**Kick-off: hotel delivery robot**

A firm that rents robots to hotels wants a waist-high, self-driving robot with a round base. It takes small orders from the desk to guests' rooms and hands them over from bays that open by themselves. Units travel between sites by van, get knocked by luggage and are cleaned by whoever is on shift. We plan 2,000 a year, as a middle-priced product.

- Payload: 10 kg, 5 kg in each of two separately locked bays. One takes 170 x 230 x 170 mm (width, depth, height), the other 170 x 230 x 115 mm. A spilt 330 ml can stays inside.
- Size: at most 550 mm across and 1,050 mm high, to turn in a lift beside a guest. At most 60 kg empty, for two people to lift.
- Supply: 24 V, eight hours at an average of 75 W.
- Driving: at least 1 m/s, and a stop from full speed within 0.7 m on a wet hard floor. Ramps of 8 degrees, sills of 15 mm. It must never go down a stair.
- Without power it holds on that ramp, yet staff can push it away.
- A 50 N push at the top doesn't tip it. Whatever closes a bay survives, when open, 80 N at its outer edge in the opening direction. While it moves, it presses there with at most 10 N.
- The emergency stop works without software.
- It is noticed at floor level in dim corridors.
- Docks are already installed: two level sprung contacts, 145 mm (minus) and 165 mm (plus) above the floor, 29.4 V, 6 A, 10 N each.
- The battery is changed in 20 minutes with hand tools.

We have sheet-metal, machining and assembly shops, and regular suppliers for castings, mouldings, extrusions, forgings, springs, rubber, printed parts, coatings and electronics.

---

**Load cases**

I take 50 kg empty and 60 kg loaded. The ramp then asks 589 N x sin 8° = 82 N. The other cases are a shove at the top, a guest leaning on an open door, and all 589 N landing on one wheel.

**Turning and gripping in a lift**

1. *Two driven wheels on the centre line, four castors.* The robot turns within its own 500 mm circle. Wheels 150 mm behind the centre of a 550 mm base would sweep 2 x (275 + 150) = 850 mm.

2. *Hub motors without gearing.* Each 165 mm wheel needs 82 / 2 x 0.0825 = 3.4 N m on the ramp and is rated 6.5. At 139 rpm it runs 1.2 m/s. A spring-applied brake of 5 N m in each hub gives 121 N against the 82.

3. *Each wheel on its own slide, ±15 mm.* A sprung beam across both wheels would resist roll better, but a bump under one tyre would lift the other. Each milled aluminium carrier runs on two hardened 12 mm guides in four ball bushes. Two springs of 2.2 N/mm, pressed 21 mm, give 92 N. With about 47 N of wheel and carrier, a tyre bears about 139 N.
   - The tyre stands 47 mm outside the guides and the bush rows are 36 mm apart. With the whole robot on one wheel a bush takes (589 - 38) x 47 / 36.4 / 2 = 356 N, of 410 rated. Side force at the tread, 144 mm lower, and shocks are still to be added before release; they may ask for larger bushes.
   - Stronger springs would grip better but unload the castors. An emergency stop of the empty robot already lifts the rear pair a little.

4. *Castors as far out as their sweep allows.* The rear pair stands wider, against rolling over, with its swivels 151 mm behind the centre, against a push at the top.

**Seeing suitcases, feet and stairs**

5. *Lidar in a slot at the waist.* On top of a 1,050 mm body it would look over luggage. The slot runs from 297 to 319 mm above the floor. Four posts and the cables stand in a neck behind the lidar, which leaves it a view of some 265 degrees.

6. *Other sensors for what the lidar misses.* A depth camera looks down ahead, an obstacle sensor looks out at 128 mm, and four ultrasonic and six drop sensors cover the rest. On a wet floor (friction 0.3) the tyres brake at 277 x 0.3 / 60 = 1.4 m/s². From 0.35 m/s, with 20 ms of delay, that is 51 mm. The two foremost drop sensors look 62 mm ahead of the trailing castors. Full speed is only for floor that the camera has seen.

7. *A soft safety edge round the foot.* It stands 9 mm proud of the base shell and gives 6 mm after switching. Creeping at 0.1 m/s takes 2 + 3.6 = 5.6 mm, to be tested wet. At the flat charging panel's side edges it stands only 5 mm proud, too little: the panel and its electrodes must be curved or narrower. A blue light strip inside the ring that carries it marks the robot at floor level.

**Two bays that lock separately**

8. *Hinged doors.* Drawers would take bay width for slides and push 5 kg out in front. The bays stack on the steel body deck, each under a laser-cut aluminium plate on grooved uprights. Each has a moulded liner with a loose spill tray.

9. *The motor behind the hinge, with a parallelogram.* A 10 rpm worm motor turns a 22 mm crank. A 124 mm link, as long as the distance between the axes, turns the door 1 to 1 through 105 degrees. It stays 37.5 degrees from dead centre at both ends. The seal asks about 0.5 N m and the motor gives 1. The worm holds the door where it stops.

10. *A slipping crank.* A disc spring clamps it with 590 N, set to slip at 1.9 N m. That is 1.9 / 0.296 = 6.4 N at the free edge. A curved guard about the hinge axis keeps the gap to the liner under 3.5 mm.

11. *A slotted stay for the open door.* 80 N at the edge pulls it with 80 x 296 / 53, about 450 N. The gears never see that load.

12. *A sprung solenoid bolt.* It drops into the door carrier's tongue. Sensors confirm both the shut door and the bolt.

**Stopping, holding and pushing a dead robot**

13. *Two stop contacts.* One drops the drive relay and the brakes, the other cuts the door motors. Neither needs software.

14. *A reserve battery for the brake release.* Staff hold a button and push, even with the main pack flat.

15. *A 24 V, 30 Ah pack low in the base.* 720 Wh / 75 W = 9.6 h when new. Brass strips at the back meet the dock.

**Cables**

16. Motor leads loop through wide chassis cut-outs, to follow the suspension. One trunk rises behind the liners and parts at a plug pair and at the computer's two sockets. No wire crosses a door hinge.

**Making it, at 2,000 a year**

- Skins, liners, doors, rings: moulded ABS, mostly 2.5 to 3 mm. The volume pays for moulds, and the body skins are double-curved. Lenses and the floor ring are PC, to pass light.
- Chassis (6.35 mm steel), decks (3 mm steel), bay plates (3 mm aluminium): laser-cut. Changes need no new tool.
- Brackets and boxes: laser-cut and bent steel. Door carriers: bent aluminium, with the hinge eyes reamed in line after bending.
- Posts, studs, clutch hubs: turned from bar.
- Uprights and hinge guards: sawn extrusions.
- Seals, pads, small windows: die-cut.
- Bought: hub motors, castors, driver, computer, lidar, camera, touch panel, door motors, latches, batteries, bushes, safety edge.

**Assembly and service**

1. Screw sensors, posts, castors and wheel slides to the chassis. With it on its back, clamp in the motors. Then fit the springs.
2. Fit the battery boxes, slide in the pack from behind and close it in with the charging bracket.
3. Fit the deck, lidar, waist posts and electronics.
4. Fit the skirt, the two base shell halves, the charging panel and the top shell.
5. Fit the body deck, then each bay: cradle, liner, door, ceiling with its drive.
6. Fit the body board, front shell, cap and rear shell.

For a new battery, ten screws free the charging panel, the rear shell half and the bracket. Both halves slide off under the top shell, the pack is unplugged at both ends and leaves backward.

**Check against the brief**

- Payload 10 kg in two locked bays: layout met; strength to be tested.
- Bay sizes: met. The tray's floor is 193 x 261 mm. The height over a 230 mm load is about 189 and 134 mm. Over the tray's rim the mouths leave 175 and 120 mm, for loads of 170 and 115.
- Spilt can: met at rest and at steady speed, straight up or down the 8 degree ramp too. The tray's floor then leans 9 degrees, and behind the 26 mm rim the spill stands 24 mm deep and runs out after 145 mm: 24 x 145 / 2 x 198 mm wide is 0.34 litre. At 45 degrees to the slope it keeps only 24³ / (6 x 0.10 x 0.12), about 0.2 litre: missed. Rim and mouths must grow some 5 mm. A 14 mm rim would keep only about 0.1 litre. The upper bay's mouth is 146 mm high for this rim's sake, as 141 mm would leave only 115 mm over it. Whether a hard stop throws some over the rim is to be tested.
- 550 mm across: met, 500. 1,050 mm high: met, 944.
- 60 kg: met by estimate, 50.
- 24 V, eight hours at 75 W: met when new, 9.6 h. Below 600 / 720 = 83% of its capacity the pack misses it and must be replaced.
- 1 m/s: met, 1.2.
- Stop within 0.7 m: 0.54 m worked out, loaded; to be tested wet.
- 8 degree ramp: torque met; missed on a wet ramp. It needs a friction of 82 / 277 = 0.30, which is all that a wet floor gives, and going down the robot could hardly stop. The tyres need a compound with more wet grip, which has to be chosen and proven on such a ramp. Even then the brakes have only 121 - 82 = 39 N to spare, which takes 1.1 m from full speed, so the computer must hold it to half speed down the ramps, which its map marks, for 0.3 m.
- 15 mm sill: apart from the wheels, the lowest parts clear 23 mm, but crossing at speed is to be tested. From rest against a square edge it is missed: the small castors, front and rear alike, ask for a friction of about 0.9. It must then back off far enough for them to swing round again before it takes a run; if the test at speed fails, it needs larger castors.
- Stairs: to be tested. Just after reversing, until the castors swing round, only 22 mm remain, and after a turn on the spot, with the castors sideways, some 36: enough at 0.1 m/s, not at 0.35. After each reversal and each such turn the control board must therefore hold it to 0.1 m/s until they have, over a distance to be measured.
- Holding without power: brake torque met, with the same friction limit. Pushing it when dead: met through the reserve, whose 18 Wh lift the two 8 W brakes for about an hour.
- 50 N at the top: not shown, as the sum leaves only 1 N on an estimated mass and centre; missed on the 8 degree ramp, where some 30 N tips it. The rear castors must go some 35 mm further back and the front ones some 15 mm further forward, under a wider base, before the test. The weakest case is the empty robot pushed backward just after reversing. The rear castors then stand only 131 mm behind the centre. It leans 6.6 degrees before the tyres reach the end of their travel; with the centre of mass some 277 mm up, that leaves a lever of 98 mm, and 490 x 98 / 944 = 51 N tips it. With these castors 11 mm further forward, 44 N would. About 17 N sideways already lifts a pair of castors and leans it on its springs. That stays open: the buyer must say whether it may, or the carriers need an anti-roll bar.
- 80 N on an open door: to be tested. The upper hinge bush sees up to 450 / (6 x 4) = 19 MPa.
- 10 N from a moving door: 6.4 N at the clutch setting; to be tested on each unit.
- Stop without software: met, but reach from the front is missed: the button is at the back, so someone in front must reach round. A second one must go on the cap, ahead of the screen, wired in series with it. It would end only some 15 mm above the plate below, so how its terminals and leads fit there has to be worked out first.
- Noticed at floor level: to be tested in a corridor.
- Dock contacts: heights met, 145 and 165 mm; force met, 20 N against a wet grip of 83 N. The electrodes lie 9 mm behind the safety edge, so the contacts' reach must be asked of the buyer.
- Battery in 20 minutes: to be tested.
- Middle price: not costed.
- Van, luggage knocks and cleaning: not shown; vibration, blows and the hotels' cleaning agents on ABS and PC have to be tested.

The model that follows doesn't have the second stop button, the tyres' new compound and the driving rules for ramps, sills, reversals and turns yet. It can't be released before these are in, the other misses are mended and the tests named above are passed.

design.py (build123d, millimetres) builds the pieces and their assembly, and ends with product, the parts list, where each made piece names the folder of its shop programs. Its other words: bodies: what moves as one, the first standing still; joins: how the copies of a body hold; joints: a tree, each at 0 in the pose drawn; stops: copies that meet at the end of a range; loops: pins that close a linkage; rolls: how it runs on the floor; springs: their two ends; order: each copy with the way it comes from, and how far; show: about six seconds of the product at work; along: threaded on before the wire is fixed; carries: the load of its use; yearly: how many are made in a year; spec: the ratings, loads, sizes and flows of such a product; drives: what moves each axis; tools: tool points with their payload; harnesses: wires and cables with their ends, holds and runs, cut to length. Part 1 of 4:

FILE: design.py
"""Hotel delivery robot: a round two-wheel base with a lidar slot, and a body with two bays behind powered doors."""

import functools
import math

from build123d import *


# ---- Stock and moulding
PLATE_T, DECK_T, BRACKET_T, THIN_T = 6.35, 3.04, 1.9, 1.52  # 1/4 inch, 11, 14 and 16 gauge
BEND_R, CARRIER_BEND_R = 2, 4
WALL, SMALL_WALL = 3, 2.5
DRAFT, SKIN_DRAFT, PIN_DRAFT = 1, 1.5, 0.55
SLOPE = math.tan(math.radians(DRAFT))
CLEAR = {3: 3.4, 4: 4.5, 5: 5.5, 6: 6.6, 8: 9}  # ISO 273 medium
PITCH = {3: 0.5, 4: 0.7, 5: 0.8, 6: 1, 8: 1.25, 12: 1, 16: 1}  # M12 and M16 are fine threads
PILOT = {2.2: 1.75, 3.5: 2.8}  # for tapping screws
INSERT = (5, 8)  # brass, M4: the moulded hole and the length; its knurl is wider, and is drawn as melted in
WASHER = {4: (12, 4.3, 1), 12: (24, 13, 2.5)}  # ISO 7093 and ISO 7089: across, bore, thickness
CLINCH = {3: (4.2, 6.3, 1.5), 4: (5.4, 7.9, 2)}  # self-clinching nuts: hole, body, its height
BUSH_PRESS = 0.08  # the bushes are sold that much over their reamed seats
COUNTERSINK = 6.8  # for ISO 10642 M3
BOND = 0.1  # adhesive film
BOARD_T, BOARD_LIFT, BOARD_EDGE, BOARD_HOLE, BOARD_CORNER = 1.6, 10, 5, 3.2, 3
TIE_SLOT, TIE_BRIDGE = (6, 3.2), 10  # two slots for a cable tie, and their distance


def square(x, y, centre=(0, 0)):
    """Four points, mirrored about a centre."""
    return [(centre[0] + i * x, centre[1] + j * y) for j in (-1, 1) for i in (-1, 1)]


def polar(r, angle, centre=(0, 0)):
    return centre[0] + r * math.cos(math.radians(angle)), centre[1] + r * math.sin(math.radians(angle))


# ---- Running gear
WHEEL_D, WHEEL_W, RIM_D, TRACK = 165, 45, 130, 380
AXLE_D, AXLE_FLATS, AXLE_END = 16, 14, 125
AXLE_Z = WHEEL_D / 2
TRAVEL = 15  # each way
BRAKE_D, BRAKE_BULGE = 70, 9  # the cover over the hub's spring brake
CASTOR_D, CASTOR_W, CASTOR_H, CASTOR_TRAIL = 64, 22, 85, 20
CASTOR_PLATE, CASTOR_PLATE_T, CASTOR_HOLES = 66, 2.5, 50
CASTORS = [(-58, -172), (58, -172), (-96, 151), (96, 151)]  # as far out as their sweep allows: ahead for braking, wide behind against rolling over, and far back against a push at the top
GUIDE_D, GUIDE_X, GUIDE_Y = 12, 143, 45
GUIDES = square(GUIDE_X, GUIDE_Y)
GUIDE_BUSH, GUIDE_PLAY = (21, 30), 0.04  # LM12UU ball bush: seat, length; its play on the guide and in its bonded seat
DOOR_BUSH, LINK_BUSH, STAY_BUSH = (6, 8, 4, 12, 1), (4, 5.5, 4, 9.5, 0.75), (10, 12, 4, 18, 1)  # bore, seat, length, flange, its thickness
CLIP_GROOVE, CLIP_D, CLIP_T, CLIP_PLAY, CLIP_LAND = 9, 18.5, 1.1, 0.05, 2.5  # DIN 6799 9; it keeps the spring on its guide without the deck
CARRIER_W, CARRIER_L, CARRIER_H, STEM_L = 30, 120, 102, 50
AXLE_NIP, AXLE_SLOT, CAP_SCREW_Y, AXLE_CAP_T = 0.2, 16.2, 17, 9.53  # the flats stand proud of the slot, so that the cap squeezes them
SLEEVE_D, SLEEVE_WALL, REBOUND_D, REBOUND_BORE, REBOUND_T = 18, 2.5, 24, 11.4, 5
SPRING_D, SPRING_WIRE, SPRING_COILS, SPRING_FREE = 24, 2, 7, 63  # 2.2 N/mm, 46 N as fitted; two press each wheel down on its own slide

# ---- Base frame
CHASSIS_R, DECK_R, BODY_DECK_R = 231, 222, 214
POST_D, POST_L, WAIST_AF, WAIST_L, WAIST_STUD = 20, 137, 19, 105, 18
TAP_DEPTH = {3: 5.5, 4: 8, 5: 16, 6: 16, 8: 20}
POSTS = square(80, 80)
CHASSIS_TOP = CASTOR_H + PLATE_T
DECK_Z = CHASSIS_TOP + POST_L
DECK_TOP = DECK_Z + DECK_T
BODY_DECK_Z = DECK_TOP + WAIST_L
BODY_DECK_TOP = BODY_DECK_Z + DECK_T
CARRIER_Z = AXLE_Z - AXLE_FLATS / 2 + AXLE_NIP
AXLE_CAP_Z = CARRIER_Z - AXLE_NIP - AXLE_CAP_T
AXLE_SCREWS = square(GUIDE_X, CAP_SCREW_Y)
WING_Z = CHASSIS_TOP + REBOUND_T + TRAVEL - CARRIER_Z  # above the carrier's foot
SPRING_Z, CLIP_Z = CARRIER_Z + CARRIER_H + WASHER[12][2], DECK_Z - CLIP_LAND - CLIP_T
SPRING_L = CLIP_Z - WASHER[12][2] - SPRING_Z
SLEEVE_L = SPRING_L - TRAVEL
BATTERY, BATTERY_PAD_T, BOX_LEG_W, BOX_FOOT, BOX_FLAP, BOX_TAIL = (130, 250, 122), 3, 110, 20, 28, 115
BOX_IN = (BATTERY[0] / 2 + 0.5, BATTERY[1] / 2 + 0.5, BATTERY[2] + 2)  # half width, half length, height: the pad is squeezed a third
BOX_SCREWS, BATTERY_PAD = square(79, 40), (100, 220, 8)
CARRIER_WAY, BOX_SETBACK = (132, STEM_L + 8, 6), 2  # the chassis is open round each carrier and its motor's moving leads, and the box's feet stand back from that edge
RESERVE_AT, RESERVE, RESERVE_LEG_W, RESERVE_FLAP = (-118, 140), (56, 48, 46), 30, 12  # the brake release's own battery
RESERVE_IN, RESERVE_SCREWS = (RESERVE[0] / 2 + 0.5, RESERVE[1] / 2 + 0.5, RESERVE[2]), [(-42, 0), (42, 0)]
FRONT_DROPS, REAR_DROPS = [(-165, -135), (-42, -214), (42, -214), (165, -135)], [(-80, 202), (80, 202)]  # 62 ahead of the trailing castors, 71 in reverse
DROP_SENSORS = [*FRONT_DROPS, *REAR_DROPS]
SKIRT_SCREWS = [polar(220, 30 + 60 * k) for k in range(6)]
SHELL_SCREWS = [polar(208, 45 + 90 * k) for k in range(4)]
SHELL_STANDOFF, SHELL_STANDOFF_AF, SHELL_TAP = 60, 16, 12
SPIGOT, SPIGOT_HOLE = (6.5, 2 * WALL), 8  # it passes fork and top shell, and its end takes the screw's whole force
COLLAR_SCREWS, FOOT_SCREWS = ([polar(202, angle) for angle in angles] for angles in ((60, 120, 240, 300), (175, 5)))  # the foot screws hold the front shell too
RING_LEAD_ANGLE = -128
CHASSIS_GROMMET = polar(205, RING_LEAD_ANGLE)
DECK_GROMMETS = {"left": (-95, 125), "right": (95, 125), "battery": (55, -170), "dock": (92, 30), "chassis": (98, -45), "drops": (128, 88), "reserve": (-92, 20)}
TRUNK_X, TRUNK_Y = 45, 171
GROMMET, TRUNK_GROMMET = (20, 15, 25), (30, 24, 36)  # hole, bore, flange
LIDAR_AT, LIDAR_W, LIDAR_BODY_H, LIDAR_HOOD_H, LIDAR_HOOD_D, LIDAR_HOLES = (0, -182), 60, 58, 34, 44, 22
DRIVER_AT, DRIVER, DRIVER_HOLES = (0, 148), (150, 97, 31), (70, 35)
COMPUTER_AT, COMPUTER, COMPUTER_HOLES = (-160, 0), (84, 124, 32), (35, 57)
POWER_AT, POWER_BOARD = (0, 0), (130, 110)
CONTROL_AT, CONTROL_BOARD = (155, 0), (80, 120)
BODY_BOARD_AT, BODY_BOARD = (0, 55), (140, 90)
CHASSIS_TIES = {"left": (-106, -146, -20), "middle": (0, -168, 0), "right": (106, -146, 45), "corner": (106, -90, 90)}  # x, y, the bundle's heading
DECK_TIES = {"lidar": (-35, -140, 0), "front": (105, -140, 15), "front plug": (165, -105, 80), "rear": (-20, 205, 0), "rear right": (100, 175, -40), "rear plug": (160, 105, -65),
             "data": (-135, 130, 50), "computer": (-95, -56, 30), "patch": (-90, -104, 0), "dock": (104, 63, 90), "dock rear": (104, 92, 90),
             "left drop": (-92, 186, 30), "middle drop": (10, 205, 0), "right drop": (104, 152, -60), "waist": (-106, 68, 120), "reserve": (-130, 90, -65), "reserve plug": (-108, 48, -60)}
PLATE_TIES = {"latch": (-10, -68, 15), "badge": (62, -150, 0), "bar": (121, -115, 90), "speaker": (20, 135, 90), "middle": (82, 12, 90), "side": (122, 137, 90), "edge": (TRUNK_X, 139, 90),
              "camera": (-84, 32, 90), "nose": (-34, -88, 110), "left pod": (-70, -25, 20), "right pod": (70, -70, -20)}

# ---- Base skin
RING_R, RING_Z, LIP_Z, BAND_Z, SHELL_Z, SHELL_GAP = 250, 25, 52, 61, 76, 0.5
BASE_R, BAND_R, SKIRT_LEDGE_R = 241, 236, 228
BUMPER_SEAT_R, BUMPER_TOP = 238.5, LIP_Z - 2  # the blue wedge is a soft safety edge, 9 proud of all that is rigid; it switches within 2 and gives 6 more
BUMPER_LEAD, BUMPER_LEAD_D, INWARD = (*polar(BUMPER_SEAT_R, RING_LEAD_ANGLE), BUMPER_TOP - 8), 6, (*polar(-1, RING_LEAD_ANGLE), 0)
CREASE_R, CREASE_Z, SHOULDER_R, SHOULDER_ROUND = 239, 250, 231, 7
TOP_SHELL_R, FLANGE_R = 222, 216
BASE_SEAM, LUG_EDGE, LUG_PAD, JOINER, JOINER_Y, JOINER_Z = 0.4, 11, 0.5, (28, 14, 3), 8, (105, 205)  # the base shell parts at its sides, for service
FLANGE_Z = DECK_TOP + SHELL_STANDOFF
BASE_TOP = FLANGE_Z + 2 * WALL
RECESS, RECESS_Z, RECESS_DEPTH = (140, 16), 128, 1.2
SENSOR_WINDOW, SENSOR_WINDOW_T, SENSOR_SLIT = (110, 15), 0.5, (60, 10)  # a pane in the recess
OBSTACLE_SENSOR, OBSTACLE_Y, OBSTACLE_SCREW_X = (50, 16, 20), -218, 18  # it sees feet and what else lies under the lidar's plane; its back
SENSOR_FOOT, SENSOR_FOOT_SCREWS = 24, [(-14, -202), (14, -202)]
SONAR_D, SONAR_Z, SONAR_ANGLES = 16, 277, (-108, -72, 60, 120)
NECK, NECK_Y, NECK_R, NECK_TOP = (216, 300), 42, 50, 333
COLLAR_R, COLLAR_Z, COLLAR_IN_R = 224, 319, 196
PANEL, PANEL_Z, PANEL_Y, PANEL_DEPTH = (119, 79), 145, 238, 12  # charging panel
PANEL_SCREWS = square(44, 27)
ELECTRODE, ELECTRODE_ROWS, ELECTRODE_SCREW_X = (70, 12), (0, 20), 25  # rows from the panel's middle
ROCKER_ROW, ROCKER_HOLE = -23, 20.2
BRACKET_W, BRACKET_H, BRACKET_LIP, BRACKET_SCREWS = 100, 92, 20, [(-30, 195), (30, 195)]
VENT, VENT_Z, VENT_PITCH, VENT_COUNT = (34, 4), 222, 10, 13

# ---- Body skin: height, half width, half depth. Each section runs through the doors' edge, so that this is upright.
BODY_Z = BODY_DECK_TOP + WALL
WAIST, HEAD = (180, 190), (188, 192)
ROWS = [(BODY_Z, 218, 211), (365, 214, 202), (390, 210, 196), (420, 205, 192), (460, 198, 190), (510, 190, 190), (560, 183, 190), (600, *WAIST),
        (620, *WAIST), (640, *WAIST), (695, 181, 190), (745, 184, 191), (795, 187, 192), (835, *HEAD), (875, *HEAD), (915, *HEAD)]
DOOR_EDGE, DOOR_GAP, JAMB_CORNER = (157, 152), 1.5, 1.5  # the opening's side corners stay sharp, for the door to swing through them
DOOR_OUTLINES = ([(88, 352, 60), (130, 360, 60), (DOOR_EDGE[0], 360, 6), (DOOR_EDGE[0], 603, JAMB_CORNER), (46, 603, 30), (16, 595.5, 30)],
                 [(16, 645.5, 30), (46, 638, 30), (DOOR_EDGE[0], 638, JAMB_CORNER), (DOOR_EDGE[0], 824, 6), (130, 824, 60), (66, 837, 3), (56, 822, 3)])  # right halves from below: x, z, corner radius
SEAM_Z, SEAM_TILT, FRAME_T, CAP_RIM = 878.5, 8.7, 4, 4.5  # the dark seam under the cap, at y = 0
CROWN, CROWN_Y, CROWN_Z, CROWN_TILT = (136, 150, 4), -5, 905, 14.5  # the cap's flat: half width, half depth, fullness
GLASS, GLASS_T, SCREEN, SCREEN_SHIFT, SCREEN_SINK = (240, 160), 2, (226, 146, 20), -15, 1.2
NOTCH, NOTCH_DEPTH, NOTCH_ARCH = [(51, 829), (59, 851)], 1.4, (70, 3.5)  # camera window, right half; span and rise of the arch in its lower edge
LAP_L, LAP_SKIN, LAP_PLAY, LAP_RIB_T, LAP_RIBS_Z = 5, 1.45, 0.15, 1.5, (420, 540, 660, 780)  # tongue and groove of the side seams
FOOT_TAB_W, FOOT_TAB_T, FOOT_PAD = 16, 2, 1.5  # the front shell's tabs and their pads on the collar
BAR_H, BAR_PROUD, BAR_END_Y, BAR_SEGMENTS, BAR_PITCH, STRIP_W = 30, 5, -122, 8, 15, 10
BADGE, BADGE_PROUD, OVAL = (100, 46), 6, (78, 32)
POD_ROOT, POD_TIP = (176, -94, -8, 735, 863), (224, -93, -22, 740, 808)  # x, front, back, bottom, top
POD_LENS, POD_LENS_AT, POD_WINDOW, POD_WINDOW_T, POD_WINDOW_X = (23, 55), (205, 776), (11, 30, 4), 1, -5
POD_EDGE, POD_LENS_T, POD_WINDOW_LAP = 3, 2, 1.5
POD_LAMP, POD_LAMP_AT, POD_LAMP_TILT, POD_LAMP_HOLE = (22, 9, 4), (-14, 52), -49, 6  # a pane along the pod's slope, from the lens
POD_BOARD, POD_BOARD_HOLE, POD_BOARD_HOLES, POD_BOARD_BACK = (21, 50), 2.4, 20, 4.5  # its sensor stands 0.5 behind the window
POD_Y, POD_SCREWS_Z, POD_LEAD_D = -48, (754, 798), 14
POD_HOLES = [*[(z, CLEAR[4]) for z in POD_SCREWS_Z], (POD_LENS_AT[1], POD_LEAD_D)]
BUTTON_PAD, BUTTON_Y, BUTTON_Z, BUTTON_X, BUTTON_HOLE = (150, 44), 180, 869, 48, 16.2
SPEAKER_D, SPEAKER_Y, SPEAKER_Z, GRILLE_CENTRE = 40, 184, 770, 10
BAR_LEAD_D = 10

# ---- Bays and door drives, lower then upper
UPRIGHT_W, UPRIGHT_GROOVE, UPRIGHT_L = 20, (6, 4), (272, 217)
UPRIGHTS = (square(150, 100), square(150, 72))
FLOOR_Z = (BODY_DECK_TOP, BODY_DECK_TOP + UPRIGHT_L[0] + DECK_T)
CEILING_Z = tuple(z + length for z, length in zip(FLOOR_Z, UPRIGHT_L))
TOP_Z = CEILING_Z[1] + DECK_T
PLATE_OUTLINE = [(100, -170), (139, -165), (154, -150), (170, -100), (170, 100), (148, 150)]  # right half
PIVOT, CRANK_AT, THROW, SWING = (139, -154), (139, -30), 22, 105
CRANK_ANGLE = 180 - SWING / 2  # with the door shut
LEVER_PIN, CRANK_PIN = polar(THROW, CRANK_ANGLE, PIVOT), polar(THROW, CRANK_ANGLE, CRANK_AT)
LINK_L, LINK_W, LINK_BOW, CRANK_W, EYE_R = CRANK_AT[1] - PIVOT[1], 12, 14, 15, 7
STUD_AF, JOURNAL_D, JOURNAL_L, FOOT_STUD_L, HEAD_STUD_L, STUD_THREAD = 10, 5.95, 5, 29, 14, 10
STUD_M, HEAD_STUD_AF, HEAD_STUD_TAP = 6, 13, 8.5
FLANGE_LOW, FLANGE_HIGH = FOOT_STUD_L + DOOR_BUSH[4], HEAD_STUD_L + DOOR_BUSH[4] + 0.5  # the door carrier's faces from floor and ceiling
CARRIER_HALF, CARRIER_Y, CARRIER_EDGE_Y = 126, -162, -144  # its back, and the edge of its flanges
DOOR_SCREW_X, DOOR_SCREW_IN = 85, 35
GUARD_R, GUARD_T, GUARD_END = 18, 1.5, 50  # a shell round the hinge's axis: the liner stays within 3.5 of it at every angle; its free edge's angle with the door shut
GUARD_FOOT_X, GUARD_SCREW_X, GUARD_SCREW_IN, GUARD_INSET = 103, 111, 20, DECK_T + CARRIER_BEND_R + 0.2
RIM_END_X, RIM_SETBACK = 100, (116, -146)  # beside the hinge the seal ends and the liner's rim stands back, 16 from the shut door
LINK_DROP = FLANGE_HIGH - LINK_BUSH[4] - 0.3  # undersides below the ceiling
CRANK_DROP = LINK_DROP - DECK_T - LINK_BUSH[4] - 0.3
MOTOR_SHAFT, MOTOR_FLAT, MOTOR_OUT, MOTOR_HOLES = 6, 5.5, 14, square(9, 16.5, (0, 8.5))
SWITCH, SWITCH_R, SWITCH_HOLE = (23, 8, 8), 30.5, 12  # an end switch, its face from the crank's axis, its screw from the face
SWITCH_ANGLE = CRANK_ANGLE + SWING  # it sees the crank with the door open
DOOR_SENSOR_AT, DOOR_SENSOR_L, DOOR_SENSOR_DROP = (-66, CARRIER_EDGE_Y - 5), 26, FLANGE_HIGH - 1.5  # it sees the carrier's own flange, within 2 degrees of shut
PLATE_GROMMET = (62, -30)
STOP_D = 10
STOP_AT = polar((CRANK_W + STOP_D) / 2 + 0.3, CRANK_ANGLE + SWING + 90, polar(20, CRANK_ANGLE + SWING, CRANK_AT))
CLUTCH_D, CLUTCH_FLANGE, CLUTCH_STEM, CLUTCH_THREAD, CLUTCH_BORE, LINING_T = 18, 2, 13.5, 7, 12.2, 1  # the crank slips on its hub at 1.9 N m
DISC = (25, 0.7, 0.95)  # DIN 2093 C 25: across, thickness, height as set, from 1.6 free; 590 N
SET_SCREW_Z = -LINING_T - PLATE_T / 2  # from the hub's flange; the crank shuts it in
STAY_PIN, STAY_AT, STAY_W, OVERSWING = (56, -150), (-12, -108), 20, 2
STAY_STUD_AF, STAY_STUD_L, STAY_JOURNAL, STAY_PIN_HOLE = 17, 10.5, (8, 4), 6.2
STAY_SLOT, STAY_DROP = STAY_JOURNAL[0] + 0.3, FLANGE_HIGH - STAY_BUSH[4] - 0.3
STAY_SHUT = Vector(STAY_AT) - Vector(STAY_PIN)
STAY_L = ((Vector(STAY_PIN) - Vector(PIVOT)).rotate(Axis.Z, SWING + OVERSWING) + Vector(PIVOT) - Vector(STAY_AT)).length
SHUT_STOP = (-90, CARRIER_EDGE_Y + JOURNAL_D / 2)  # against it, the tongue's hole lies under the bolt
LATCH_AT, LATCH_BOLT, LATCH_STROKE, LATCH_HOLE = (-128, -115), 6, 6, 12.3
TONGUE_W, TONGUE_HOLE, TONGUE_END, RAMP_ANGLE, RAMP_L = 15, 8, 8, 25, 13  # the ramp lifts the bolt of a door that is pushed shut
BOLT_COLLAR = (10.5, 1.2, 12.4)  # without power, and only with the rear shell off, a screwdriver levers the bolt up by its collar: across, thick, below the ceiling
LINER_W, LINER_R, LINER_FRONT, LINER_BACK, LINER_LOW, LINER_HIGH = 240, 20, -158.5, 140, 40, 26
BEZEL_Y, BEZEL_GAP, BEZEL_END_GAP = -127, 1.5, 0.5  # the back of the liner's bezel, and its gaps to the shell and to floor and ceiling
BEZEL_TOP_NOTCHES = [(-145, -108, 25.5), (-122, 46, 18), (92, 136, 18)]  # from, to, depth: for tongue, stay and link
BEZEL_FOOT_NOTCHES = ([(-190, -144, 4), (144, 190, 4)], [(115, 127, 5)])  # for the collar, and for the light bar's lead
TRAY, TRAY_T, TRAY_FLARE, TRAY_RIM, TRAY_Y = (196, 264, 26), 2, 16, 1.6, -10  # high enough to keep a spilt can on the ramp
SEAL_T, SEAL_W = 5, 8  # open-cell foam of 2.5 kPa, squeezed 30 % by a rim 1.7 wide: it asks 0.5 N m of the door, and lets the bay breathe
SPRUE_D = 4
CRADLE_W, CRADLE_FRONT, CRADLE_BACK, CRADLE_H, CRADLE_WINDOW = 220, BEZEL_Y + 0.5, 150, 105, (180, 230)
CRADLE_SCREWS, LINER_SCREWS, REAR_SCREW, CRADLE_TIE_Z = square(100, 90), [(x, z) for z in (65, 95) for x in (-72, 72)], (96, 85), 83
FASCIA_W, FASCIA_Y, FASCIA_FOOT, FASCIA_H, FASCIA_HOLE_Z = 100, -176, 21, 15, 9
FASCIA_SCREWS, FRONT_SCREW_X, CAMERA_SCREW_X = [(-36, -163), (36, -163)], 42, 24  # the fascia screws are reached through the open doors: the shell comes off with its brackets and trims
BAR_Z, CAMERA_Z = (z + FASCIA_HOLE_Z for z in CEILING_Z)
CAMERA, CAMERA_TILT, CAMERA_ROOM = (60, 11, 16), 30, 63  # it looks down, and sees the floor from 0.65 m ahead
CAMERA_CORNER_Y, CAMERA_RISE, CAMERA_FOOT, CAMERA_FOOT_SCREWS = -170, 12.5, 25, [(-20, -151), (20, -151)]  # its bracket's bend, and its middle from there
CAP_POSTS, CAP_STANDOFFS = [(-162, 20), (162, 20), *UPRIGHTS[0][2:]], (50, 50, 60, 60)  # all behind the front shell, where a straight driver reaches

BOTTOM = (Align.CENTER, Align.CENTER, Align.MIN)
TOP = (Align.CENTER, Align.CENTER, Align.MAX)
UP, DOWN, FRONT, BACK, LEFT, RIGHT = (0, 0, 1), (0, 0, -1), (0, -1, 0), (0, 1, 0), (-1, 0, 0), (1, 0, 0)
SEAM = Plane(Pos(0, 0, SEAM_Z) * Rot(SEAM_TILT, 0, 0))
CROWN_PLANE = Plane(Pos(0, CROWN_Y, CROWN_Z) * Rot(CROWN_TILT, 0, 0))
SCREEN_PLACE = CROWN_PLANE.location * Pos(0, SCREEN_SHIFT, -SCREEN_SINK)
PANEL_PLACE = Plane((0, PANEL_Y, PANEL_Z), LEFT, BACK).location
CAMERA_PLACE = Pos(0, CAMERA_CORNER_Y) * Rot(CAMERA_TILT, 0, 0) * Pos(0, 0, CAMERA_RISE)  # on its bracket


# ======== Shapes that several pieces share
def seat(point, way):
    """The place of a part whose z axis points that way."""
    return Plane(point, z_dir=way).location


def facing(y):
    """The upright plane at y, seen from the front: x across, z up, extruding forward."""
    return Plane.XZ.offset(-y)


def both_sides(half):
    return [*half, *[(-x, *rest) for x, *rest in reversed(half)]]


def peg(point, way, d, length, draft=0.0):
    """A round boss or hole, d across at the point, that widens by the draft along its way."""
    plane = Plane(point, z_dir=way)
    if not draft:
        return Solid.make_cylinder(d / 2, length, plane)
    return Solid.make_cone(d / 2, d / 2 + length * math.tan(math.radians(draft)), length, plane)


def outline(points):
    """A flat face through corners (x, y) or (x, y, radius)."""
    face = Face(Wire.make_polygon([p[:2] for p in points]))
    for x, y, r in (p for p in points if len(p) > 2):
        face = face.fillet_2d(r, [min(face.vertices(), key=lambda v: math.hypot(v.X - x, v.Y - y))])
    return face if face.normal_at().Z > 0 else -face


def ring(profile):
    """A profile of (radius, height) corners turned about z."""
    return Solid.revolve(Plane.XZ * outline(profile), 360, Axis.Z)


def bent(path, t, r):
    """The section of a bent sheet: the path is its right-hand face, r the inside radius."""
    ways = [(Vector(b) - Vector(a)).normalized() for a, b in zip(path, path[1:])]
    lefts = [Vector(-w.Y, w.X) * t for w in ways]
    right, left = [path[0]], [tuple(Vector(path[0]) + lefts[0])[:2]]
    for k, p in enumerate(path[1:-1]):
        turns_left, mitre = ways[k].cross(ways[k + 1]).Z > 0, (lefts[k] + lefts[k + 1]) / (1 + ways[k].dot(ways[k + 1]))
        right.append((*p, r + t * turns_left))
        left.append((*tuple(Vector(p) + mitre)[:2], r + t * (not turns_left)))
    return outline([*right, path[-1], tuple(Vector(path[-1]) + lefts[-1])[:2], *reversed(left)])


def tie_slots(ties):
    """Two slots for each cable tie (x, y, the bundle's heading)."""
    return [Pos(x, y) * Rot(0, 0, heading) * Pos(0, s * TIE_BRIDGE / 2) for x, y, heading in ties for s in (-1, 1)]


def board_holes(size, centre=(0, 0)):
    return square(size[0] / 2 - BOARD_EDGE, size[1] / 2 - BOARD_EDGE, centre)


def front_curve(a, b, inset, height, n=None):
    """The front half of a body section, from +x to -x: a superellipse that leans in from its widest line. height gives z for each y."""
    lean = b * math.tan(math.radians(SKIN_DRAFT))
    if n is None:
        v, low, high = DOOR_EDGE[1] / b, 1.5, 8
        for _ in range(40):
            n = (low + high) / 2
            low, high = (n, high) if (DOOR_EDGE[0] / (a - lean * v)) ** n + v**n > 1 else (low, n)

    def point(t):
        r = (abs(math.cos(t)) ** n + math.sin(t) ** n) ** (-1 / n)
        return Vector((a - lean * r * math.sin(t)) * r * math.cos(t), -b * r * math.sin(t))

    points = [Vector(a - inset, 0)]
    for t in (k * math.pi / 20 for k in range(1, 20)):
        along = (point(t + 1e-4) - point(t - 1e-4)).normalized()
        points.append(point(t) + Vector(along.Y, -along.X) * inset)
    points.append(Vector(inset - a, 0))
    ends = [Vector(-lean / b, s, height(s) - height(0)) * (a - inset) * math.pi / 20 for s in (-1, 1)]
    return Edge.make_spline([Vector(p.X, p.Y, height(p.Y)) for p in points], ends, parameters=list(range(21)), scale=False)


def band(z, a, b, outer, inner):
    """The front half of a wall's section; with no inner face, all that lies behind the outer one."""
    first = front_curve(a, b, outer, lambda y: z)
    if inner is None:
        return Wire([first, *Wire.make_polygon([first @ 1, first @ 1 + Vector(-2, 20), first @ 0 + Vector(2, 20), first @ 0], close=False).edges()])
    second = front_curve(a, b, inner, lambda y: z)
    return Wire([first, Edge.make_line(first @ 1, second @ 1), second, Edge.make_line(second @ 0, first @ 0)])


@functools.cache
def skin(outer, inner=None):
    """The front half of the body between two depths under its surface."""
    return Solid.make_loft([band(*row, outer, inner) for row in ROWS])


def belt(outer, inner=None, height=60):
    """The same at the light bar, where the body is upright, about z = 0."""
    return Solid.extrude(Face(band(-height / 2, *WAIST, outer, inner)), (0, 0, height))


def skin_point(start, way, depth=0):
    """Where a line from inside the body meets the front half, at that depth under its surface."""
    return max((p for p, _ in skin(depth).find_intersection_points(Axis(start, way))), key=lambda p: p.dot(Vector(way)))


def laps(outer, inner, length):
    """A strip along each side seam, between two depths under the surface; it tapers for that length in y, from 1 before the seam."""
    seam = min(skin(0).edges(), key=lambda edge: (edge @ 0.5 - Vector(WAIST[0], 0, BAR_Z)).length)
    ends = [Face.extrude(seam.translate((-outer - less, y, 0)), (outer - inner + 2 * less, 0, 0)).outer_wire() for y, less in ((-math.copysign(1, length), 0), (length, abs(length) * SLOPE))]
    strip = Solid.make_loft(ends, ruled=True)
    return [strip, strip.mirror(Plane.YZ)]


def loop(a, b, inset, z, tilt, y=0, n=None):
    """A whole section on a plane that rises toward the back."""
    rise = math.tan(math.radians(tilt))
    front = front_curve(a, b, inset, lambda v: z + v * rise, n)
    back = front_curve(a, b, inset, lambda v: z - v * rise, n).rotate(Axis.Z, 180)
    return Wire([front, back]).translate((0, y, 0))


def rim(*levels):
    """A solid on the body's top outline, through levels (depth under the skin, height above the seam)."""
    return Solid.make_loft([loop(*HEAD, inset, SEAM_Z + h, SEAM_TILT) for inset, h in levels], ruled=True)


@functools.cache
def dome(depth):
    """The cap's body at that depth under its surface."""
    foot = loop(*HEAD, depth, SEAM_Z + FRAME_T - depth, SEAM_TILT)
    eaves = loop(*HEAD, depth + 0.05, SEAM_Z + FRAME_T + CAP_RIM - 0.8 * depth, SEAM_TILT)
    return Solid.make_loft([foot, eaves, loop(*CROWN[:2], depth / 3, CROWN_Z - depth, CROWN_TILT, CROWN_Y, CROWN[2])], ruled=True)


def sonar_place(angle):
    """On the base's shoulder, square to it."""
    lean = math.atan2(CREASE_R - SHOULDER_R, BASE_TOP - CREASE_Z)
    r = CREASE_R - (SONAR_Z - CREASE_Z) * math.tan(lean)
    return seat((*polar(r, angle), SONAR_Z), (*polar(math.cos(lean), angle), math.sin(lean)))


def pod_lens_place(side):
    """On the pod's front face: z forward, x away from the body."""
    rate = (POD_TIP[1] - POD_ROOT[1]) / (POD_TIP[0] - POD_ROOT[0])
    at = (side * POD_LENS_AT[0], POD_ROOT[1] + (POD_LENS_AT[0] - POD_ROOT[0]) * rate, POD_LENS_AT[1])
    return Plane(at, (side, rate, 0), (side * rate, -1, 0)).location


def pod_lamp_place(side):
    return pod_lens_place(side) * Pos(POD_LAMP_AT[0], side * POD_LAMP_AT[1]) * Rot(0, 0, side * POD_LAMP_TILT)


# ======== Base skin
def make_floor_ring(drilled=True):
    spigot, top, under, inside = BASE_R - WALL - BOND, BAND_Z - WALL, LIP_Z - WALL, BUMPER_SEAT_R - SMALL_WALL
    with BuildPart() as part:
        add(ring([(BUMPER_SEAT_R - 0.25, RING_Z), (BUMPER_SEAT_R, BUMPER_TOP), (BASE_R, BUMPER_TOP), (BASE_R - 0.1, LIP_Z), (spigot, LIP_Z), (spigot - 0.1, top), (spigot - WALL, top),
                  (spigot - WALL + 0.1, under), (inside - 0.3, under - 2), (inside, RING_Z)]))
        if drilled:  # for the bumper's lead
            with Locations(seat(BUMPER_LEAD, INWARD)):
                Cylinder(BUMPER_LEAD_D / 2, 4 * WALL, mode=Mode.SUBTRACT)
    return part.part


def make_skirt_ring():
    ledge, step = CASTOR_H - WALL, BAND_Z - WALL
    with BuildPart() as part:
        add(ring([(BASE_R, LIP_Z), (BASE_R - 0.2, BAND_Z - 0.6), (BASE_R - 0.8, BAND_Z), (BAND_R, BAND_Z), (BAND_R - 0.3, CASTOR_H - 0.8), (BAND_R - 1.1, CASTOR_H), (SKIRT_LEDGE_R, CASTOR_H), (SKIRT_LEDGE_R, ledge),
                  (BAND_R - WALL - 0.3, ledge), (BAND_R - WALL, step), (BASE_R - WALL - 0.1, step), (BASE_R - WALL, LIP_Z)]))
        with BuildSketch(Plane.XY.offset(ledge)):  # lugs under the chassis
            with Locations(*[Pos(x, y) * Rot(0, 0, math.degrees(math.atan2(y, x))) * Pos(2, 0) for x, y in SKIRT_SCREWS]):
                RectangleRounded(19, 20, 3)
            with Locations(*SKIRT_SCREWS):
                Circle(CLEAR[5] / 2, mode=Mode.SUBTRACT)
        extrude(amount=WALL)
    return part.part


def shell_radius(z):
    return BASE_R + (CREASE_R - BASE_R) * (z - SHELL_Z - SHELL_GAP) / (CREASE_Z - SHELL_Z - SHELL_GAP)


def joiner_seat(z):
    return shell_radius(z) - WALL - 0.6


def base_shell(side, drilled=True):
    """The front half for side -1, the rear half for 1."""
    foot, seat_z, (x, y), pad, rate = SHELL_Z + SHELL_GAP, FLANGE_Z + WALL, SHELL_SCREWS[0], WASHER[4][0] / 2, math.tan(math.radians(PIN_DRAFT))
    with BuildPart() as lugs:  # forked, so that the half slides off its spigots
        with BuildSketch(Plane.YZ):
            add(outline([*[(side * (y + d), FLANGE_Z - (d - pad) * rate) for d in (-LUG_EDGE, 50)], *[(side * (y + d), seat_z - LUG_PAD + (d - pad) * rate) for d in (50, -LUG_EDGE)]]))
        extrude(amount=BASE_R, both=True)
        with BuildSketch():
            Circle(SHOULDER_R - WALL / 2)
            add(outline(both_sides([(x - LUG_EDGE + y * SLOPE, 0), (x - LUG_EDGE - y * SLOPE, 2 * side * y)])), mode=Mode.SUBTRACT)
            with GridLocations(2 * x, 0, 2, 1):
                SlotCenterToCenter(2 * y, SPIGOT_HOLE, rotation=90, mode=Mode.SUBTRACT)
        extrude(amount=BASE_TOP, mode=Mode.INTERSECT)
    with BuildPart() as ledge:  # under the top shell's edge, from lug to lug
        add(ring([(FLANGE_R, seat_z - 0.3), (SHOULDER_R - WALL, seat_z + 0.2), (SHOULDER_R - WALL, FLANGE_Z + 0.8), (FLANGE_R, FLANGE_Z + 1.2)]))
        Box(2 * (x - LUG_EDGE / 2), 2 * BASE_R, BASE_TOP, align=BOTTOM, mode=Mode.INTERSECT)
    with BuildPart() as recess:
        with BuildSketch(facing(-BASE_R + 20)):
            with Locations((0, RECESS_Z)):
                SlotOverall(*RECESS)
        extrude(amount=30)
        add(ring([(0, foot), (BASE_R - RECESS_DEPTH, foot), (CREASE_R - RECESS_DEPTH, CREASE_Z), (0, CREASE_Z)]), mode=Mode.SUBTRACT)
    with BuildPart() as part:
        add(ring([(BASE_R, foot), (CREASE_R, CREASE_Z), (SHOULDER_R, BASE_TOP, SHOULDER_ROUND), (TOP_SHELL_R + 0.6, BASE_TOP), (TOP_SHELL_R + 0.6, seat_z - 0.6),
                  (SHOULDER_R - WALL - 1.2, seat_z - 1.4), (SHOULDER_R - WALL + 1, FLANGE_Z - 0.5), (CREASE_R - WALL, CREASE_Z), (BASE_R - WALL, foot)]))
        add([ledge.part, lugs.part])
        with Locations(*[(s * (joiner_seat(z) + 1), 0, z) for s in (-1, 1) for z in JOINER_Z]):  # flats for the joiners
            Box(2, JOINER[0] + 14, JOINER[1] + 2)
        if side < 0:
            add(recess.part, mode=Mode.SUBTRACT)
            with BuildSketch(facing(20 - BASE_R)):
                with Locations((0, RECESS_Z)):
                    SlotOverall(*SENSOR_SLIT)
            extrude(amount=30, mode=Mode.SUBTRACT)
        else:
            with BuildSketch(facing(BASE_R + 1)):  # charging window and vents
                with Locations((0, PANEL_Z)):
                    RectangleRounded(PANEL[0] + 2, PANEL[1] + 2, 9)
                with Locations((0, VENT_Z)), GridLocations(VENT_PITCH, 0, VENT_COUNT, 1):
                    SlotOverall(*VENT, rotation=90)
            extrude(amount=20, mode=Mode.SUBTRACT)
        if drilled:
            with Locations(*map(sonar_place, SONAR_ANGLES)):
                Cylinder(SONAR_D / 2, 4 * WALL, mode=Mode.SUBTRACT)
            add([peg((-RING_R, side * JOINER_Y, z), RIGHT, CLEAR[3], 2 * RING_R) for z in JOINER_Z], mode=Mode.SUBTRACT)
        split(bisect_by=Plane((0, side * BASE_SEAM / 2, 0), z_dir=(0, side, 0)))
    return part.part


def make_front_base_shell():
    return base_shell(-1)


def make_rear_base_shell():
    return base_shell(1)


SENSOR_WINDOW_R = shell_radius(RECESS_Z - RECESS[1] / 2) - RECESS_DEPTH


def make_sensor_window():
    with BuildPart() as part:
        with BuildSketch(facing(20 - BASE_R)):
            SlotOverall(*SENSOR_WINDOW)
        extrude(amount=30)
        with BuildSketch():
            Circle(SENSOR_WINDOW_R + SENSOR_WINDOW_T)
            Circle(SENSOR_WINDOW_R, mode=Mode.SUBTRACT)
        extrude(amount=RECESS[1], both=True, mode=Mode.INTERSECT)
    return part.part


def neck(depth, z0, z1):
    """The waist round the posts and cables, at that depth under its surface."""
    sections = []
    for z in (z0, z1):
        less = depth + (z - BASE_TOP) * 2 * SLOPE
        corners = [(i * (NECK[0] / 2 - less), NECK_Y + j * (NECK[1] / 2 - less), NECK_R - less) for i, j in ((1, -1), (1, 1), (-1, 1), (-1, -1))]
        sections.append(outline(corners).outer_wire().translate((0, 0, z)))
    return Solid.make_loft(sections, ruled=True)


def make_top_shell():
    with BuildPart() as part:
        with BuildSketch(Plane.XY.offset(BASE_TOP - WALL)):
            Circle(TOP_SHELL_R)
            with Locations(LIDAR_AT):
                Circle(LIDAR_W / 2 + 1, mode=Mode.SUBTRACT)
        extrude(amount=WALL)
        with Locations(*[(x, y, BASE_TOP - WALL) for x, y in SHELL_SCREWS]):
            Cylinder(WASHER[4][0] / 2, LUG_PAD, align=TOP)
            Hole(SPIGOT_HOLE / 2)
        add(neck(0, BASE_TOP - 1, NECK_TOP))
        add(neck(WALL, BASE_TOP - 2 * WALL, BODY_DECK_Z), mode=Mode.SUBTRACT)
    return part.part


def make_collar():
    with BuildPart() as part:
        add(ring([(COLLAR_R, COLLAR_Z), (COLLAR_R - 0.5, BODY_Z - 8, 10), (ROWS[0][1] + 1.5, BODY_Z, 2), (COLLAR_IN_R, BODY_Z), (COLLAR_IN_R, BODY_DECK_TOP),
                  (ROWS[0][1], BODY_DECK_TOP), (COLLAR_R - WALL - 0.5, BODY_Z - 9, 7), (COLLAR_R - WALL, COLLAR_Z)]))
        with Locations(*[(x, y, BODY_Z) for x, y in FOOT_SCREWS]):  # pads under the front shell's tabs
            Cylinder(4.5, FOOT_PAD, align=BOTTOM)
        with Locations(*[(x, y, BODY_Z) for x, y in COLLAR_SCREWS + FOOT_SCREWS]):
            Hole(CLEAR[5] / 2, WALL + 1)
        with Locations((*PIVOT, BODY_Z)):  # round the door's stud
            Hole(STUD_AF / 2 + 1.5, WALL + 1)
    return part.part


def make_charging_panel():
    """Its face lies on z = 0"""
    with BuildPart() as part:
        with BuildSketch(Plane.XY.offset(-PANEL_DEPTH)):
            RectangleRounded(*PANEL, 8)
        extrude(amount=PANEL_DEPTH, taper=DRAFT)
        with BuildSketch(Plane.XY.offset(-PANEL_DEPTH)):
            RectangleRounded(PANEL[0] - 2 * SMALL_WALL, PANEL[1] - 2 * SMALL_WALL, 8 - SMALL_WALL)
        extrude(amount=PANEL_DEPTH - SMALL_WALL, taper=DRAFT, mode=Mode.SUBTRACT)
        for x, y in PANEL_SCREWS:
            add(peg((x, y, -PANEL_DEPTH), UP, 13.5, PANEL_DEPTH - 1, DRAFT))
            add(peg((x, y, WALL - PANEL_DEPTH), UP, 9, PANEL_DEPTH, DRAFT), mode=Mode.SUBTRACT)
        with Locations(*PANEL_SCREWS):
            Hole(CLEAR[4] / 2)
        with Locations(*[(s * ELECTRODE_SCREW_X, y) for y in ELECTRODE_ROWS for s in (-1, 1)]):
            Hole(CLEAR[3] / 2)
        with Locations((0, ROCKER_ROW)):
            Hole(ROCKER_HOLE / 2)
    return part.part


# ======== Body skin
def door_prism(bay, gap=0.0):
    with BuildPart() as prism:
        with BuildSketch(facing(-100)):
            add(outline(both_sides([(x, z, JAMB_CORNER if gap and x == DOOR_EDGE[0] else r) for x, z, r in DOOR_OUTLINES[bay]])))
            if gap:
                offset(amount=gap)
        extrude(amount=150)
    return prism.part


def notch_arch(more):
    """The disc that arches the camera window's lower edge, that much larger."""
    span, rise = NOTCH_ARCH
    r = (span**2 / 4 + rise**2) / (2 * rise)
    return Face(Wire.make_circle(r + more)).translate((0, NOTCH[0][1] + rise - r))


def notch_prism(gap=0.0):
    with BuildPart() as prism:
        with BuildSketch(facing(-180)):
            add(outline([(*p, 2) for p in both_sides(NOTCH)]))
            if gap:
                offset(amount=gap)
            add(notch_arch(-gap), mode=Mode.SUBTRACT)
        extrude(amount=20)
    return prism.part


def make_front_shell(drilled=True):
    wells = [(s * FRONT_SCREW_X, FASCIA_Y, z) for z in (BAR_Z, CAMERA_Z) for s in (-1, 1)]  # under the light bar and the camera window
    (foot_x, foot_y), under, rate = FOOT_SCREWS[1], BODY_Z + FOOT_PAD, math.tan(math.radians(PIN_DRAFT))
    with BuildPart() as tabs:  # they reach back to the foot screws
        with BuildSketch(Plane.YZ):
            reach = (-FOOT_TAB_W / 2, 130)
            add(outline([*[(foot_y - d, under - d * rate) for d in reach], *[(foot_y - d, under + FOOT_TAB_T + d * rate) for d in reversed(reach)]]))
        extrude(amount=COLLAR_R, both=True)
        with BuildSketch():
            with Locations((0, foot_y + FOOT_TAB_W / 2)), GridLocations(2 * foot_x, 0, 2, 1):
                Trapezoid(FOOT_TAB_W + 280 * rate, 140, 90 - PIN_DRAFT, align=(Align.CENTER, Align.MAX))
            with GridLocations(2 * foot_x + 2 * FOOT_TAB_W, 0, 2, 1):
                Rectangle(2 * FOOT_TAB_W, 110, align=(Align.CENTER, Align.MAX))
        extrude(amount=ROWS[1][0], mode=Mode.INTERSECT)
        add(skin(2) + Solid.make_box(2 * COLLAR_R, 50, 50, Plane((-COLLAR_R, 0, BODY_Z))), mode=Mode.INTERSECT)
    with BuildPart() as part:
        add([skin(0, WALL), tabs.part])
        add(laps(LAP_SKIN + LAP_PLAY, WALL - 0.1, LAP_L))
        split(bisect_by=SEAM, keep=Keep.BOTTOM)
        for bay in (0, 1):
            add(door_prism(bay, DOOR_GAP), mode=Mode.SUBTRACT)
        add(notch_prism(0.5) - skin(NOTCH_DEPTH), mode=Mode.SUBTRACT)
        for x, y, z in wells:
            add(peg((x, y, z), FRONT, 11.5, 20, DRAFT) & skin(2))
            add(peg((x, y - SMALL_WALL, z), FRONT, 7, 20, DRAFT), mode=Mode.SUBTRACT)
            add(peg((x, y + 1, z), FRONT, CLEAR[3] + 0.4, 5), mode=Mode.SUBTRACT)
        with BuildSketch(facing(-180)):  # the camera's view
            with Locations((0, NOTCH[0][1] + 2)):
                RectangleRounded(CAMERA_ROOM, 30, 2, align=(Align.CENTER, Align.MIN))
            add(notch_arch(-0.2), mode=Mode.SUBTRACT)
        extrude(amount=20, mode=Mode.SUBTRACT)
        if drilled:  # the light bar's lead, the pods' screws and leads, and the foot screws
            add(peg((0, -180, BAR_Z), FRONT, BAR_LEAD_D, 20), mode=Mode.SUBTRACT)
            for side, z, d in [(side, *hole) for side in (-1, 1) for hole in POD_HOLES]:
                add(peg((side * (HEAD[0] + 5), POD_Y, z), (-side, 0, 0), d, 20), mode=Mode.SUBTRACT)
            add([peg((x, y, BODY_Z), UP, CLEAR[4], 8) for x, y in FOOT_SCREWS], mode=Mode.SUBTRACT)
    return part.part


def button_pad(depth):
    """The sunk field round the buttons, at that depth under its surface."""
    with BuildPart() as pad:
        with BuildSketch(facing(depth - BUTTON_Y)):
            with Locations((0, BUTTON_Z)):
                RectangleRounded(BUTTON_PAD[0] + 1.6 * depth, BUTTON_PAD[1] + 1.6 * depth, 14 + 0.8 * depth)
        extrude(amount=20, taper=-15)
    return pad.part


REAR_WELLS = [(s * REAR_SCREW[0], CRADLE_BACK + BRACKET_T, z + REAR_SCREW[1]) for z in FLOOR_Z for s in (-1, 1)]

def make_rear_shell(drilled=True):
    """Built facing the front, and turned round in the assembly"""
    with BuildPart() as ribs:  # they back the front shell's tongues
        with BuildSketch(facing(0)):
            with Locations(*[(s * (skin_point((0, -1, z), RIGHT).X - 0.5), z) for z in LAP_RIBS_Z for s in (-1, 1)]):
                Rectangle(10, LAP_RIB_T)
        extrude(amount=90, taper=-PIN_DRAFT)
        add(skin(2), mode=Mode.INTERSECT)
    with BuildPart() as part:
        add([skin(0, WALL), ribs.part])
        add(laps(LAP_SKIN, WALL + 0.3, -LAP_L - 0.5), mode=Mode.SUBTRACT)
        split(bisect_by=Plane(Rot(0, 0, 180) * SEAM.location), keep=Keep.BOTTOM)
        add(button_pad(WALL) & skin(2))
        add(button_pad(0), mode=Mode.SUBTRACT)
        for x, y, z in REAR_WELLS:
            add(peg((x, -y, z), FRONT, 14.5, 60, DRAFT) & skin(2))
            add(peg((x, -y - WALL, z), FRONT, 10, 60, DRAFT), mode=Mode.SUBTRACT)
            add(peg((x, 1 - y, z), FRONT, CLEAR[5], 5), mode=Mode.SUBTRACT)
        centre = (0, -SPEAKER_Y, SPEAKER_Z)
        add((peg(centre, FRONT, SPEAKER_D, 10, DRAFT) - peg(centre, FRONT, SPEAKER_D - 4, 10, -DRAFT)) & skin(2))
        with BuildSketch(facing(-170)):
            with Locations((0, BUTTON_Z)), GridLocations(BUTTON_X, 0, 3, 1):
                Circle(BUTTON_HOLE / 2)
            with Locations((0, SPEAKER_Z)):
                if drilled:
                    Circle(GRILLE_CENTRE / 2)
                with PolarLocations(11.5, 8):
                    Circle(2.5)
        extrude(amount=30, mode=Mode.SUBTRACT)
    return part.part


def door_screws(bay):
    return [(s * DOOR_SCREW_X, z) for z in (FLOOR_Z[bay] + FLANGE_LOW + DOOR_SCREW_IN, CEILING_Z[bay] - FLANGE_HIGH - DOOR_SCREW_IN) for s in (-1, 1)]


def door(bay):
    face_y, screws = CARRIER_Y - DECK_T, door_screws(bay)
    with BuildPart() as inside:  # bosses, and a rib between each pair
        for x, z in screws:
            add(peg((x, face_y, z), FRONT, 7, 40, DRAFT / 2))
        with BuildSketch(Plane.XY.offset(screws[0][1])):
            with Locations(*[(x, face_y - 24) for x, _ in screws[:2]]):
                Trapezoid(2.2, 30, 90 - DRAFT * 0.75)
        extrude(amount=screws[2][1] - screws[0][1])
        add(skin(2), mode=Mode.INTERSECT)
    with BuildPart() as part:
        add(skin(0, WALL))
        add(door_prism(bay), mode=Mode.INTERSECT)
        add(inside.part)
        for x, z in screws:
            add(peg((x, face_y, z), FRONT, PILOT[3.5], face_y - skin_point((x, 0, z), FRONT).Y - WALL - 0.5, -PIN_DRAFT), mode=Mode.SUBTRACT)
    return part.part


def make_lower_door():
    return door(0)


def make_upper_door():
    return door(1)


def make_camera_window():
    with BuildPart() as part:
        add(skin(-0.3, NOTCH_DEPTH - BOND))
        add(notch_prism(), mode=Mode.INTERSECT)
        split(bisect_by=SEAM.offset(-0.2), keep=Keep.BOTTOM)
    return part.part


def bar_wedge(height):
    """A level band through the light bar, with draft toward the front."""
    less = 90 * SLOPE * 0.6
    corners = [(BAR_END_Y, -height / 2), (BAR_END_Y, height / 2), (BAR_END_Y - 90, height / 2 - less), (BAR_END_Y - 90, less - height / 2)]
    return Solid.extrude(Plane.YZ.offset(-RING_R) * outline(corners), (2 * RING_R, 0, 0))


def make_bar_lens():
    """The right half; the left one is the same piece upside down."""
    with BuildPart() as grooves:
        with Locations(*[(BADGE[0] / 2 + k * BAR_PITCH, -170, 0) for k in range(1, BAR_SEGMENTS)]):
            Box(1.5, 80, 2 * BAR_H)
        add(belt(0.5 - BAR_PROUD, height=80), mode=Mode.SUBTRACT)
    with BuildPart() as part:
        add(belt(-BAR_PROUD, -BOND))
        add(bar_wedge(BAR_H + 1), mode=Mode.INTERSECT)
        split(bisect_by=Plane.YZ.offset(BADGE[0] / 2 + 0.2))
        add(belt(SMALL_WALL - BAR_PROUD) & bar_wedge(BAR_H + 1 - 2 * SMALL_WALL).translate((0, 1, 0)), mode=Mode.SUBTRACT)
        add(grooves.part, mode=Mode.SUBTRACT)
    return part.part


def badge_prism(less, longer=0.0):
    """The badge's outline, swelling from the bar's height, with draft toward the front."""
    with BuildPart() as prism:
        for y, draft in ((-185, 0), (-200, 0.4)):
            x, end, mid = BADGE[0] / 2 + longer - draft, BAR_H / 2 - less - draft, BADGE[1] / 2 - less - draft
            with BuildSketch(facing(y)):
                with BuildLine():
                    for s in (-1, 1):
                        Spline((-x, s * end), (0, s * mid), (x, s * end), tangents=((1, 0), (1, 0)))
                        Line((s * x, -end), (s * x, end))
                make_face()
        loft(ruled=True)
    return prism.part


def make_badge():
    with BuildPart() as part:
        add(belt(-BADGE_PROUD, -BOND))
        add(badge_prism(0), mode=Mode.INTERSECT)
        add(belt(WALL - BADGE_PROUD) & badge_prism(SMALL_WALL, 1), mode=Mode.SUBTRACT)
        add(oval_prism(0.2) - belt(1 - BADGE_PROUD), mode=Mode.SUBTRACT)
    return part.part


def oval_prism(gap=0.0):
    return Solid.extrude(Face(Wire([Edge.make_ellipse(OVAL[0] / 2 + gap, OVAL[1] / 2 + gap, facing(-185))])), (0, -20, 0))


def make_badge_oval():
    with BuildPart() as part:
        add(belt(-BADGE_PROUD - 0.8, 1 - BADGE_PROUD - BOND))
        add(oval_prism(), mode=Mode.INTERSECT)
    return part.part


def pod_body(depth):
    """The right pod at that depth under its surface."""
    steep = math.hypot(1, (POD_ROOT[4] - POD_TIP[4]) / (POD_TIP[0] - POD_ROOT[0]))
    sections = []
    for x, less in ((POD_ROOT[0] - depth, depth), (POD_TIP[0] - POD_EDGE - 0.4 * depth, depth), (POD_TIP[0] - depth, POD_EDGE + 0.4 * depth)):
        _, y0, y1, z0, z1 = (a + (b - a) * (x - POD_ROOT[0]) / (POD_TIP[0] - POD_ROOT[0]) for a, b in zip(POD_ROOT, POD_TIP))
        y0, y1, z0, z1 = y0 + less, y1 - less, z0 + less, z1 - less * steep
        sections.append((Plane.YZ.offset(x) * outline([(y0, z0, 6 - less), (y1, z0, 26 - less), (y1, z1, 26 - less), (y0, z1, 6 - less)])).outer_wire())
    return Solid.make_loft(sections, ruled=True)


def make_right_pod(drilled=True):
    floor = POD_TIP[0] - SMALL_WALL
    with BuildPart() as part:
        add(pod_body(0))
        add(pod_body(SMALL_WALL), mode=Mode.SUBTRACT)
        for z in POD_SCREWS_Z:  # bosses for brass inserts
            foot = skin_point((0, POD_Y, z), RIGHT) - (1, 0, 0)
            add(peg(foot, RIGHT, 9, floor + 1 - foot.X, PIN_DRAFT))
            add([peg(foot, RIGHT, INSERT[0], INSERT[1] + 1.5), peg(foot + (INSERT[1] + 1.5, 0, 0), RIGHT, INSERT[0], floor - foot.X - INSERT[1] - 1.5, -PIN_DRAFT)], mode=Mode.SUBTRACT)
        add(skin(0), mode=Mode.SUBTRACT)
        with BuildSketch(Plane(pod_lens_place(1))):
            RectangleRounded(*POD_LENS, 4)
        extrude(amount=WALL, dir=BACK, both=True, mode=Mode.SUBTRACT)
        if drilled:
            with Locations(pod_lamp_place(1)):
                Cylinder(POD_LAMP_HOLE / 2, 2 * WALL, mode=Mode.SUBTRACT)
    return part.part


def make_left_pod(drilled=True):
    with BuildPart() as part:
        add(make_right_pod(drilled))
        mirror(about=Plane.YZ, mode=Mode.REPLACE)
    return part.part


def make_pod_lens():
    """Its rim lies on the pod at z = 0; a spigot, the window's seat and the board's bosses reach in."""
    with BuildPart() as part:
        with BuildSketch():
            RectangleRounded(POD_LENS[0] + 3, POD_LENS[1] + 3, 5.5)
        extrude(amount=POD_LENS_T, taper=DRAFT)
        with BuildSketch():
            RectangleRounded(POD_LENS[0] - 0.3, POD_LENS[1] - 0.3, 4)
            RectangleRounded(POD_LENS[0] - 2.7, POD_LENS[1] - 2.7, 2.8, mode=Mode.SUBTRACT)
            with Locations((POD_WINDOW_X, 0)):
                RectangleRounded(*POD_WINDOW)
        extrude(amount=-POD_LENS_T)
        for s in (-1, 1):
            add(peg((0, s * POD_BOARD_HOLES, -POD_BOARD_BACK), UP, 4.6, POD_BOARD_BACK, DRAFT))
            add(peg((0, s * POD_BOARD_HOLES, -POD_BOARD_BACK), UP, PILOT[2.2], POD_BOARD_BACK + 1), mode=Mode.SUBTRACT)
        with BuildSketch(Plane.XY.offset(-POD_LENS_T)):
            with Locations((POD_WINDOW_X, 0)):
                RectangleRounded(POD_WINDOW[0] - 2 * POD_WINDOW_LAP, POD_WINDOW[1] - 2 * POD_WINDOW_LAP, POD_WINDOW[2] - 1)
        extrude(amount=2 * POD_LENS_T, taper=-5, mode=Mode.SUBTRACT)
    return part.part


def pane(size):
    with BuildPart() as part:
        with BuildSketch():
            RectangleRounded(*size)
        extrude(amount=POD_WINDOW_T)
    return part.part


def make_pod_window():
    return pane(POD_WINDOW)


def make_pod_pane():
    return pane(POD_LAMP)


def make_cap_frame():
    """The dark seam; its lip holds the shells' rims from inside."""
    with BuildPart() as lip:
        add(rim((WALL + 0.6, -5), (WALL + 0.3, 1)))
        with Locations((0, -HEAD[1], SEAM_Z)):  # room for the camera
            Box(2 * NOTCH[1][0], 40, 100, mode=Mode.SUBTRACT)
    with BuildPart() as part:
        add(rim((-0.5, 0), (-0.45, FRAME_T)))
        add(lip.part)
        add(rim((2 * WALL, -6), (2 * WALL + 0.4, FRAME_T + 1)), mode=Mode.SUBTRACT)
    return part.part


def make_cap():
    with BuildPart() as part:
        add(dome(0))
        add(dome(WALL), mode=Mode.SUBTRACT)
        for (x, y), length in zip(CAP_POSTS, CAP_STANDOFFS):  # bosses for brass inserts
            foot = Vector(x, y, TOP_Z + length)
            height = max(p.Z for p, _ in dome(WALL).find_intersection_points(Axis(foot, UP))) - foot.Z
            add(peg(foot, UP, 9.5, height + WALL, DRAFT / 2) - (peg(foot + (0, 0, height - 4), UP, 12, 12) - dome(2)))
            add([peg(foot, UP, *INSERT), peg(foot + (0, 0, INSERT[1]), UP, INSERT[0], height - INSERT[1] - 0.5, -DRAFT)], mode=Mode.SUBTRACT)
        with BuildSketch(Plane(SCREEN_PLACE)):
            RectangleRounded(GLASS[0] + 2, GLASS[1] + 2, 9)
        extrude(amount=WALL, taper=-20, mode=Mode.SUBTRACT)
        with BuildSketch(Plane(SCREEN_PLACE)):
            RectangleRounded(SCREEN[0] + 2, SCREEN[1] + 3, 4)
        extrude(amount=2 * WALL, dir=DOWN, mode=Mode.SUBTRACT)
    return part.part


# ======== Base frame
def shifted(points, at):
    return [(at[0] + x, at[1] + y) for x, y in points]


CASTOR_SCREWS = [p for at in CASTORS for p in square(CASTOR_HOLES / 2, CASTOR_HOLES / 2, at)]
LIDAR_SCREWS = square(LIDAR_HOLES, LIDAR_HOLES, LIDAR_AT)
DRIVER_SCREWS = square(*DRIVER_HOLES, DRIVER_AT)
DECK_STANDOFFS = [*board_holes(POWER_BOARD, POWER_AT), *board_holes(CONTROL_BOARD, CONTROL_AT), *square(*COMPUTER_HOLES, COMPUTER_AT)]
BODY_STANDOFFS = board_holes(BODY_BOARD, BODY_BOARD_AT)
SWITCH_SCREW = polar(SWITCH_R + SWITCH_HOLE, SWITCH_ANGLE, CRANK_AT)
TAPPED = {  # thread: places
    "chassis": {4: [*BOX_SCREWS, *shifted(RESERVE_SCREWS, RESERVE_AT), *SKIRT_SCREWS, *BRACKET_SCREWS, *SENSOR_FOOT_SCREWS], 5: CASTOR_SCREWS, 12: DROP_SENSORS},
    "base deck": {3: DECK_STANDOFFS},
    "bay plate": {3: [SWITCH_SCREW, *BODY_STANDOFFS, *CAMERA_FOOT_SCREWS], 12: [DOOR_SENSOR_AT]},
    "shell joiner": {3: [(-JOINER_Y, 0), (JOINER_Y, 0)]},
}
